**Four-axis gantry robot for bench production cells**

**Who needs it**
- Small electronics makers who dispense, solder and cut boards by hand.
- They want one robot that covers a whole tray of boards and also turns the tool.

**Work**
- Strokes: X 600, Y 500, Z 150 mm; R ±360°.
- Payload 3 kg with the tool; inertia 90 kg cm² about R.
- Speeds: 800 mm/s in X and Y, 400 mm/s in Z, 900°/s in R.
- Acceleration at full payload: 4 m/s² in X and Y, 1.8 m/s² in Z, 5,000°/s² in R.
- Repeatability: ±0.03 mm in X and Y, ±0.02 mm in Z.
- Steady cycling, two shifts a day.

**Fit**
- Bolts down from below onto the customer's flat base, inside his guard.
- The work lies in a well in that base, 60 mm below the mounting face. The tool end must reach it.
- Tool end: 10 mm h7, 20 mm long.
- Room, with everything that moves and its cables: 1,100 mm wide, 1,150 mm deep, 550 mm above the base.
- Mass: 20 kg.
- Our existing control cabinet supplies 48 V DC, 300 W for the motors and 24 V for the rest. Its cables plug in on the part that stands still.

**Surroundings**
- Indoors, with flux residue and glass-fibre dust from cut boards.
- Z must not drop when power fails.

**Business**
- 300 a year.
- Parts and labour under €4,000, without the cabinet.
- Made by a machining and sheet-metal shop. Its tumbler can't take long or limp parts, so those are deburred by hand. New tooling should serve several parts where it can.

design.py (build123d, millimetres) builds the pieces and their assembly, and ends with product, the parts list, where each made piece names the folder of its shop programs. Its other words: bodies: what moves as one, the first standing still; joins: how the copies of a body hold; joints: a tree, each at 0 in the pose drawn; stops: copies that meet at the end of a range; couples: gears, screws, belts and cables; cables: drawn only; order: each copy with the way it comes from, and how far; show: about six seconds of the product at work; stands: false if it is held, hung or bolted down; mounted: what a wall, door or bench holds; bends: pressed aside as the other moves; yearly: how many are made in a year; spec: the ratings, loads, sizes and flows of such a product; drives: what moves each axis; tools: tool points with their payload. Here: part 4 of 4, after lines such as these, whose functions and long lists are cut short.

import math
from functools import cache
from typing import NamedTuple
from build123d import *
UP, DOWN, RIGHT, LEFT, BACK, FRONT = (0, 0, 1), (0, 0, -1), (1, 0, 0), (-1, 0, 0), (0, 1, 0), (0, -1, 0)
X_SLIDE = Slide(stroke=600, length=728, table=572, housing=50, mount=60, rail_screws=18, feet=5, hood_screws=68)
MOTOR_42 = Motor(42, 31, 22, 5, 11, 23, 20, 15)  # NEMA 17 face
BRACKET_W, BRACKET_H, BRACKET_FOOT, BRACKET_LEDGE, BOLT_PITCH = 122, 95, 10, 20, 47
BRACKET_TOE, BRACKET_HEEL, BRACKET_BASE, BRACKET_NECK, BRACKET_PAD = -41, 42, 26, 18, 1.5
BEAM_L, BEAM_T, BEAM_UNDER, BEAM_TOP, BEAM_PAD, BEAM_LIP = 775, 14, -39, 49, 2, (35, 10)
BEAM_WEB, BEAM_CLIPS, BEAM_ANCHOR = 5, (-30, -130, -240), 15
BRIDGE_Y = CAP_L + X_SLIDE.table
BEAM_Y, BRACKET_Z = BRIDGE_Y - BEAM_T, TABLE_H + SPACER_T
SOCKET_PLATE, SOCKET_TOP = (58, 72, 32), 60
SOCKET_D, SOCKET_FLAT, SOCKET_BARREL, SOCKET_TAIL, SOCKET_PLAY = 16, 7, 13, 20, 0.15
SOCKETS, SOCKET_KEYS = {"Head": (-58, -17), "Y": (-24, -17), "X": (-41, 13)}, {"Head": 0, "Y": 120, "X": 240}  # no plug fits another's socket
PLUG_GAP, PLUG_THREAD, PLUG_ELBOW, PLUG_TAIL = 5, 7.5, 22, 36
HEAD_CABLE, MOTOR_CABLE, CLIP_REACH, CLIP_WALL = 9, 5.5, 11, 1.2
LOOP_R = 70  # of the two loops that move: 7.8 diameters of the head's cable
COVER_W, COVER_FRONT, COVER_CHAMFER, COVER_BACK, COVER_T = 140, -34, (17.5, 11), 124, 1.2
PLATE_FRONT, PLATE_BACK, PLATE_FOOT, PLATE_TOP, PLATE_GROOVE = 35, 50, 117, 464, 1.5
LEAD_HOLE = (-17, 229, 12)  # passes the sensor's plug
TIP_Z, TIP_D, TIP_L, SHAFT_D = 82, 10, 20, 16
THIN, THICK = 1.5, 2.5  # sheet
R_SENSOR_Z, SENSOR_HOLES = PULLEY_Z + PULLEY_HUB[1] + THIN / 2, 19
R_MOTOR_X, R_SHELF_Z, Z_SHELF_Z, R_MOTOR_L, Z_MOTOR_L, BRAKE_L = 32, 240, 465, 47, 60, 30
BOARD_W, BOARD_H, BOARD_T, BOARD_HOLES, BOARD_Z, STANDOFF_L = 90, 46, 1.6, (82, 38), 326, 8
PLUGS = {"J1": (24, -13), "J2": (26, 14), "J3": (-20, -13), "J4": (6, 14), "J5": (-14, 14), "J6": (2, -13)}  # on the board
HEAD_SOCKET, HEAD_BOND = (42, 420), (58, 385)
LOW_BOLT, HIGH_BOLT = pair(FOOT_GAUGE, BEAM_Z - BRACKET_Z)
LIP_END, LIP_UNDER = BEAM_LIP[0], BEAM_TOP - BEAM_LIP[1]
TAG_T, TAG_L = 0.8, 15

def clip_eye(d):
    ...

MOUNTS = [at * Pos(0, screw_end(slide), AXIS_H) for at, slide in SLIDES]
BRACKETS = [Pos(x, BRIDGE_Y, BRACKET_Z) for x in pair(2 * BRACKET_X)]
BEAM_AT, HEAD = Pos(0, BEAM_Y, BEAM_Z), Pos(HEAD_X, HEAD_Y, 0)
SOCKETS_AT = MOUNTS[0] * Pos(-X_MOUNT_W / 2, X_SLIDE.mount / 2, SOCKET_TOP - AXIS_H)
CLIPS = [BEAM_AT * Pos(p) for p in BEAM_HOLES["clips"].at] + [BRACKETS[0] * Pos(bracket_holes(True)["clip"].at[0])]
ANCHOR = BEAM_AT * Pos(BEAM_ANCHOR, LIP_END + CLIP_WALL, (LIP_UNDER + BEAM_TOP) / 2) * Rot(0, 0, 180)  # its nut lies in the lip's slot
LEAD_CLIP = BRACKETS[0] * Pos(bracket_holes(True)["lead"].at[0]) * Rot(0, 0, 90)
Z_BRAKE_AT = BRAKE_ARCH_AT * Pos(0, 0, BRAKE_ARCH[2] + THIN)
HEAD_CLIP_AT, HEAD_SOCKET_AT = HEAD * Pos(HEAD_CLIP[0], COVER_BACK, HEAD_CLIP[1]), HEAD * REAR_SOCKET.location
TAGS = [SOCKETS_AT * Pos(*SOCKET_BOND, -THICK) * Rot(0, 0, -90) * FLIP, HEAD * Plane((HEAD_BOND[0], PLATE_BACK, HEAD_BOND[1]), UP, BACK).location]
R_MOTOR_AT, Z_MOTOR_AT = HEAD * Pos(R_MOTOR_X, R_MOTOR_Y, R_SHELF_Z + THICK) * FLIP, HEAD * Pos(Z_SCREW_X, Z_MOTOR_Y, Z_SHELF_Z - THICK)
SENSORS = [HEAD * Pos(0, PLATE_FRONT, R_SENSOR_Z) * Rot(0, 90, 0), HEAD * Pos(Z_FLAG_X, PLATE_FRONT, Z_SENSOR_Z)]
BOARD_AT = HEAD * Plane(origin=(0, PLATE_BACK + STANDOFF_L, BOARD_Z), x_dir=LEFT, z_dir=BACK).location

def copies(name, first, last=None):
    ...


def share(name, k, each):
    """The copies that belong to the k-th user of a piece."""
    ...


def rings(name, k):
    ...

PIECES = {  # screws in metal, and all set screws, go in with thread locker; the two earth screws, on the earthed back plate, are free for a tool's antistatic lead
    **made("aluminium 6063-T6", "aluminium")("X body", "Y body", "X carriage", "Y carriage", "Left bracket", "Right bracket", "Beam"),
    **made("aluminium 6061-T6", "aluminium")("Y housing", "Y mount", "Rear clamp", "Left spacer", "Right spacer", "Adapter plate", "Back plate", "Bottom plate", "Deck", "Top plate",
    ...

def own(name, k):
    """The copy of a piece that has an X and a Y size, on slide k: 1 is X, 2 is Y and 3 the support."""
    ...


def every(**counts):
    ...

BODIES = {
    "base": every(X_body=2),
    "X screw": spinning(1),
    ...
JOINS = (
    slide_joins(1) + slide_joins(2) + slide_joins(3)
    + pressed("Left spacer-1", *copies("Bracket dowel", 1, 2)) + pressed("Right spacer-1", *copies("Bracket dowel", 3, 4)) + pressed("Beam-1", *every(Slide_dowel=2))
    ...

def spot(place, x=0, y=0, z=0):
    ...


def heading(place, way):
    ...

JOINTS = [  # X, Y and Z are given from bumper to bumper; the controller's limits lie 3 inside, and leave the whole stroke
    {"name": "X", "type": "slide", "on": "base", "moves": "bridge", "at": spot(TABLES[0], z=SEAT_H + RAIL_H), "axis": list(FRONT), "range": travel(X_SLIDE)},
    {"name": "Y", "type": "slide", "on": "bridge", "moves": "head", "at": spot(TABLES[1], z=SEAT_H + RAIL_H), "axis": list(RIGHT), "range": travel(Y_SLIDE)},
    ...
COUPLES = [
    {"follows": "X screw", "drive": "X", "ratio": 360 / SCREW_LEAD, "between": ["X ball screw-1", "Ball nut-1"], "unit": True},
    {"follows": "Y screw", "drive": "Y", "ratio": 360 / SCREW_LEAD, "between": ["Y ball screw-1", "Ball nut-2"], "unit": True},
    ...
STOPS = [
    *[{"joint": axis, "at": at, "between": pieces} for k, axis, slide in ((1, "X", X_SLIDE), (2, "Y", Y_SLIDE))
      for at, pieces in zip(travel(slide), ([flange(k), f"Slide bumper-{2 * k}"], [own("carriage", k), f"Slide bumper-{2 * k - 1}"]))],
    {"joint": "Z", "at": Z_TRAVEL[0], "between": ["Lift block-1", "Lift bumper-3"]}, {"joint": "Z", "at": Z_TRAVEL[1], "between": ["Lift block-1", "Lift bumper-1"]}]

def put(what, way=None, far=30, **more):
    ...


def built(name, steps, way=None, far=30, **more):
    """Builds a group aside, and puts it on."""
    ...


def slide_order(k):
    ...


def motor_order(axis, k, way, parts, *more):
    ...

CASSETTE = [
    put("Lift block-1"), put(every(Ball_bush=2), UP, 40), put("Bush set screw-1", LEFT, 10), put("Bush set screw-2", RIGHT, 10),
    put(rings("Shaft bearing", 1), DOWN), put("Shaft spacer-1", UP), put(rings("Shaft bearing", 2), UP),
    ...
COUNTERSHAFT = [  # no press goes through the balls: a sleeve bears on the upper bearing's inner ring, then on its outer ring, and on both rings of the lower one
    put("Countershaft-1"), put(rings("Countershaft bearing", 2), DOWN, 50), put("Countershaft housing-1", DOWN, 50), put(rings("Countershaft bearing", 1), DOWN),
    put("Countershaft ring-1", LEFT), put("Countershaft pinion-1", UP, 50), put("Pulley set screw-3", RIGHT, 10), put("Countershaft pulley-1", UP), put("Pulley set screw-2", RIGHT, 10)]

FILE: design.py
HEAD_ORDER = [  # the belts are endless, and not wound: each R belt is slid onto its flangeless large pulley while its slots are slack
    put(["Spline shaft-1", "Spline nut-1"]),
    *built("spline housing", [put("Spline housing-1"), put(rings("Spline bearing", 1), DOWN), put(rings("Spline bearing", 2), UP)], DOWN, 110),
    put("Spline circlip-1", DOWN, 70), put("Spline pulley-1", UP, 270), put("R flag-1", UP, 250), put(every(Pulley_screw=4), UP, 40),
    put("Bottom plate-1", DOWN, 80), put(every(Housing_screw=4), DOWN), *built("countershaft", COUNTERSHAFT, path=[[0, 0, 3], [50, 0, 0]]),
    put(every(Countershaft_screw=2), DOWN),
    put("Second R belt-1", in_place="wound"), *built("cassette", CASSETTE, UP, 220), put("Shaft collar-1", UP, 50), put("Shaft lock nut-1", UP, 50),
    *built("back plate", [put("Back plate-1"), put(every(Frame_dowel=3, Home_sensor=2), FRONT), put(every(Sensor_screw=4), FRONT)], BACK), put(every(Frame_screw=6), BACK),
    *motor_order("R", 1, DOWN, ["R motor-1", "R motor rotor-1"], put("R motor pulley-1", DOWN), put("Pulley set screw-1", RIGHT, 10)), put("First R belt-1", in_place="wound"),
    *motor_order("Z", 2, UP, ["Z motor-1", "Z motor rotor-1"]),
    put(["Z motor pulley-1", "Z screw pulley-1"], UP), put("Z belt-1", in_place="wound"),  # it can't pass their flanges: both pulleys are lowered onto their shafts inside the slack belt
    put(copies("Pulley set screw", 4, 5), RIGHT, 10),
    put("Z brake hub-1", UP), put("Hub set screw-1", RIGHT, 10),
    *built("brake", [put("Brake bracket-1"), put("Z brake-1", UP), put(every(Brake_screw=2), DOWN)], UP, 40), put(every(Brake_bracket_screw=2), UP),
    *built("board", [put("Board bracket-1"), put(every(Standoff=4), FRONT), put(copies("Clinch nut", 1, 2), RIGHT, 10), put(copies("Clinch nut", 3, 4), LEFT, 10),
                     put("Junction board-1", BACK), put(every(Board_screw=4), BACK)], BACK, 80), put(every(Board_bracket_screw=2), BACK),
    put("Earth tag-2", BACK), put("Tag screw-2", BACK), put("Earth screw-1", LEFT), put("Earth screw-2", RIGHT)]
ORDER = [
    *slide_order(1),
    *built("socket plate", [put("Socket plate-1"), put("Clinch nut-8", UP), put("Earth tag-1", DOWN), put("Tag screw-1", DOWN)], LEFT), put(every(Socket_plate_screw=2), LEFT),
    put(["X socket-1", "Y socket-1", "Head socket-1"], DOWN), put(every(Socket_nut=3), UP),
    *built("support rail", slide_order(3), UP, 80),
    put(["Left spacer-1", "Right spacer-1"], UP), put(every(Spacer_screw=8, Bracket_dowel=4), UP),
    put(["Left bracket-1", "Right bracket-1"], UP), put(every(Left_foot_screw=4, Right_foot_screw=4), UP),
    put("Beam-1", FRONT, 60), put(every(Lower_beam_bolt=4, Upper_beam_bolt=4), BACK, 40), put(every(Slide_dowel=2), FRONT),
    *built("Y slide", slide_order(2), FRONT, 80), put(every(Slide_screw=8, Cable_clip=4), BACK), put(every(Clip_screw=4), BACK),
    put("Lead clip-1", LEFT), put("Clip screw-5", LEFT), put("Anchor nut-1", RIGHT, BEAM_L / 2), put("Anchor clip-1", BACK), put("Anchor screw-1", BACK),
    put("Adapter plate-1", FRONT), put(every(Adapter_screw=4, Head_dowel=2), FRONT),
    *built("head", HEAD_ORDER, FRONT, 140), put(copies("Head screw", 1, 2), FRONT), put(copies("Head screw", 3, 4), BACK),
    *built("rear cover", [put("Rear cover-1"), put("Clinch nut-5", RIGHT, 10), put("Clinch nut-6", LEFT, 10), put(["Clinch nut-7", "Head socket-2"], FRONT),
                          put("Socket nut-4", BACK)], BACK, 90),
    put(every(Lip_screw=2), BACK), *built("cover", [put("Head cover-1"), put("Cover top-1", UP)], FRONT, 170),
    put(copies("Cover screw", 1, 8), LEFT), put(copies("Cover screw", 9, 16), RIGHT), put(["Head plug-1", "Cable clip-5"], BACK), put("Clip screw-6", BACK)]


def run(body, place, *points):
    """Points of a cable on one body: x, y, z and the way it runs there."""
    return [[body, spot(place, *point), heading(place, way)] for *point, way in points]


def plug(name):
    return run("head", BOARD_AT, (*PLUGS[name], BOARD_T + 3, DOWN))


def cable(d, *runs):
    return {"d": d, "finish": "black rubber", "through": [point for part in runs for point in part]}


def floor_loop(d, inside, name):
    """Down behind the left bracket, through a loop on the table that gives X its slack, and up into a socket. Y's lead is tied along the inside of the head's."""
    sx, sy, _ = spot(SOCKETS_AT, *SOCKETS[name])
    x, r, z, bend = DROP_X - inside, LOOP_R - inside, d / 2 + 0.1, 3.5 * d
    return (run("bridge", Pos(), (x, DROP_Y, BRACKET_Z, DOWN), (x, DROP_Y, z + bend, DOWN), (x, DROP_Y - bend, z, FRONT), (x, LOOP_Y, z, FRONT), (x - r, LOOP_Y - r, z, LEFT))
            + run("base", Pos(), (x - 2 * r, LOOP_Y, z, BACK), (x - 2 * r, sy - 260, z, BACK), (sx, sy - bend, z, BACK), (sx, sy, z + bend, UP), (sx, sy, SOCKET_FOOT + 2, UP)))


DROP_X, DROP_Y, LOOP_Y, HEAD_LOOP_X, LIP_LANE = -408, BRIDGE_Y + BRACKET_HEEL + 12, 330, -120, 17
CLIP_EYE, LEAD_EYE = (0, *clip_eye(HEAD_CABLE), LEFT), (*clip_eye(MOTOR_CABLE), RIGHT)
ON_LIP, X_SOCKET, SOCKET_FOOT = BEAM_TOP + HEAD_CABLE / 2 + 0.1, spot(SOCKETS_AT, *SOCKETS["X"]), SOCKET_TOP - THICK - SOCKET_TAIL
TAIL_Y, J1_X, J1_Z = COVER_BACK - COVER_T - SOCKET_TAIL, -PLUGS["J1"][0], BOARD_Z + PLUGS["J1"][1]
CABLES = [
    # Clipped to the rear cover, it rolls in an upright loop on the beam's lip, and is anchored there at the middle of Y.
    cable(HEAD_CABLE, run("head", HEAD_SOCKET_AT, (PLUG_TAIL, 0, PLUG_GAP + PLUG_ELBOW, RIGHT)), run("head", HEAD_CLIP_AT, (5, *CLIP_EYE[1:]), (-5, *CLIP_EYE[1:])),
          run("head", BEAM_AT, (HEAD_LOOP_X, LIP_LANE, ON_LIP + 2 * LOOP_R, LEFT), (HEAD_LOOP_X - LOOP_R, LIP_LANE, ON_LIP + LOOP_R, DOWN)), run("bridge", BEAM_AT, (HEAD_LOOP_X, LIP_LANE, ON_LIP, RIGHT)),
          run("bridge", ANCHOR, (5, *CLIP_EYE[1:]), (-5, *CLIP_EYE[1:])),
          run("bridge", BEAM_AT, (BEAM_ANCHOR + 44, LIP_END + 12, ON_LIP - 3, (1, 0.5, -0.5)), (BEAM_ANCHOR + 66, LIP_END + 20, 19, DOWN), (BEAM_ANCHOR + 31, LIP_END + 6, -16, (-1, -0.4, 0))),
          *[run("bridge", at, CLIP_EYE) for at in CLIPS[:3]], run("bridge", CLIPS[3], (42, *CLIP_EYE[1:]), CLIP_EYE, (-15, *CLIP_EYE[1:])), floor_loop(HEAD_CABLE, 0, "Head")),
    cable(MOTOR_CABLE, run("bridge", BRACKETS[0], (-BOLT_PITCH, -36, LOW_BOLT - 2, BACK)), run("bridge", LEAD_CLIP, (-8, *LEAD_EYE), (6, *LEAD_EYE)), floor_loop(MOTOR_CABLE, 7.5, "Y")),
    cable(MOTOR_CABLE, run("base", MOUNTS[0], (-48, X_SLIDE.mount + 42, 0, LEFT)),
          run("base", Pos(*X_SOCKET[:2], 0), (0, 39, 23, (0, -1, -0.4)), (0, 19, SOCKET_FOOT - 19, FRONT), (0, 0, SOCKET_FOOT, UP))),
    cable(4, run("head", Z_MOTOR_AT, (-24, 0, 1 - Z_MOTOR_L, DOWN), (-24, 0, -Z_MOTOR_L - BRAKE_L - 6, DOWN)), plug("J2")),
    cable(4, run("head", R_MOTOR_AT, (-24, 0, 1 - R_MOTOR_L, DOWN)), plug("J3")),
    cable(3, run("head", Z_BRAKE_AT, ((MOTOR_42.size - 1) / 2, 0, 8, RIGHT)), run("head", HEAD, (8, 34, 494, BACK), (9, 62, 470, DOWN), (0, 84, 370, DOWN)), plug("J4")),
    cable(2.5, run("head", SENSORS[1], (5, -4, -3, DOWN), (5, 10, -22, BACK), (0, 44, -62, DOWN)), plug("J5")),
    cable(2.5, run("head", HEAD, (-3, PLATE_FRONT - 10, R_SENSOR_Z + 9, LEFT), (LEAD_HOLE[0], PLATE_FRONT, LEAD_HOLE[1], BACK), (LEAD_HOLE[0], PLATE_BACK, LEAD_HOLE[1], BACK),
                   (LEAD_HOLE[0], PLATE_BACK + 12, LEAD_HOLE[1] + 12, UP), (-6, PLATE_BACK + 28, BOARD_Z - 30, UP)), plug("J6")),
    # With this loop the rear cover is drawn off far enough to unplug it.
    cable(6.5, run("head", HEAD, (HEAD_SOCKET[0], TAIL_Y, HEAD_SOCKET[1], FRONT), (HEAD_SOCKET[0], TAIL_Y - 22, HEAD_SOCKET[1] - 22, DOWN), (HEAD_SOCKET[0], TAIL_Y - 5, J1_Z + 28, DOWN),
                   (HEAD_SOCKET[0] - 28, TAIL_Y + 6, J1_Z, LEFT), (J1_X + 23, TAIL_Y + 6, J1_Z, LEFT), (J1_X, TAIL_Y - 17, J1_Z, FRONT)), plug("J1")),
    cable(2, run("head", HEAD, (HEAD_SOCKET[0] + 5, TAIL_Y, HEAD_SOCKET[1], FRONT), (HEAD_BOND[0], TAIL_Y - 25, HEAD_SOCKET[1] + 30, UP), (HEAD_BOND[0], PLATE_BACK + 14, HEAD_SOCKET[1] + 42, FRONT)),
          run("head", TAGS[1], (60, 0, 2, LEFT), (TAG_L, 0, 2, LEFT))),
    cable(2, run("base", SOCKETS_AT, (SOCKETS["Head"][0] + 6, SOCKETS["Head"][1], -THICK - SOCKET_TAIL, DOWN), (SOCKETS["Head"][0] + 14, -9, -THICK - SOCKET_TAIL - 8, (1, 1, 0))),
          run("base", TAGS[0], (TAG_L + 8, 0, 10, DOWN), (TAG_L, 0, 2, LEFT)))]

product = {
    "name": "Four-axis gantry robot",
    "yearly": 300,
    "pieces": PIECES,
    "bodies": BODIES,
    "joins": JOINS,
    "joints": JOINTS,
    "couples": COUPLES,
    "stops": STOPS,
    # The carriage's two guides lift the band and the cover's shoes lay it down again, so the hump travels; here it stands and is pressed aside
    "bends": [[own("band", k), piece] for k in (1, 2, 3) for piece in (own("carriage", k), own("carriage cover", k), *share("Band guide", k, 2))],
    "drives": [  # a stepper has no rated torque: peak is its holding torque after the gearing's losses, rated an estimate of what is left when it runs
        {"joint": "X", "by": ["X motor stator-1", "X motor rotor-1"], "rated": 125, "peak": 225, "speed": 800},
        {"joint": "Y", "by": ["Y motor stator-1", "Y motor rotor-1"], "rated": 65, "peak": 118, "speed": 800},
        {"joint": "Z", "by": ["Z motor-1", "Z motor rotor-1"], "rated": 105, "peak": 265, "speed": 400, "brake": True},
        {"joint": "R", "by": ["R motor-1", "R motor rotor-1"], "rated": 1.1, "peak": 1.7, "speed": 900}],
    "tools": [{"on": "Spline shaft-1", "at": spot(HEAD, z=TIP_Z), "payload_kg": 3}],
    # The controller stands in its own cabinet and plugs into the three sockets beside the X motor.
    # 48 V, 6.3 A (300 W) from the user's supply, through the cabinet's stop contactor to the four drivers:
    #   X motor, 4 A a phase on doubled poles, and its encoder: closed-loop driver 1, X socket, cable 3.
    #   Y motor, 2.8 A, and its encoder: closed-loop driver 2, Y socket, cable 2.
    #   Z motor, 1.8 A, and R motor, 0.75 A: five-phase drivers 3 and 4, head socket 1, cable 1 to head socket 2, cable 9 to J1; cable 4 from J2 and cable 5 from J3.
    # 24 V, 0.5 A from the cabinet's logic supply, by the same way to the board's fuse:
    #   Z brake, 83 mA: the board's transistor, switched by the controller's brake output; cable 6 from J4. A zener takes the coil's current, so that it closes in about 20 ms.
    #   Z and R home sensors, 15 mA each: two controller inputs; cables 7 and 8 to J5 and J6.
    # 5 V, 0.2 A from each closed-loop driver to its encoder, in the motor's cable. Poles and cores bear 3 A. Cables 1 and 2 are of a continuous-flex grade.
    # Earth from the cabinet: a core of cables 2 and 3 to each motor's earth screw, and of cable 1 by cable 10 to the back plate; cable 11 to the socket plate.
    # The stop button on the pendant, or the guard's switch in series with it, has the drivers brake, and after 0.25 s drops the contactor and the brake output: the drives lose their 48 V, and the brake's spring holds Z.
    # The leads end in keyed plugs at the motors and the board, which aren't drawn
    "cables": CABLES,
    "order": ORDER,
    "show": [
        {"move": {"X": 400, "Y": -190}, "seconds": 1.2}, {"move": {"Z": 75}, "seconds": 0.6}, {"move": {"Y": 190, "R": 180}, "seconds": 1.2},
        {"move": {"X": 150, "R": 360}, "seconds": 1}, {"move": {"Y": -190, "R": 0}, "seconds": 1.2}, {"move": {"Z": 0}, "seconds": 0.5}, {"move": {"X": 0, "Y": 0}, "seconds": 0.8}],
    "stands": False,
    "mounted": every(X_body=2),  # by M5 screws from below, inside the user's guard
    "spec": {"grams": 20000, "volts": 48, "watts": 300,
             "loads": [{"on": "Spline shaft-1", "newtons": 35, "way": list(DOWN), "at": spot(HEAD, z=TIP_Z)},  # 3 kg, lifted at 1.8 m/s2
                       {"joint": "R", "newton_metres": 0.79}]}}  # 90 kg cm2 at 5,000 deg/s2
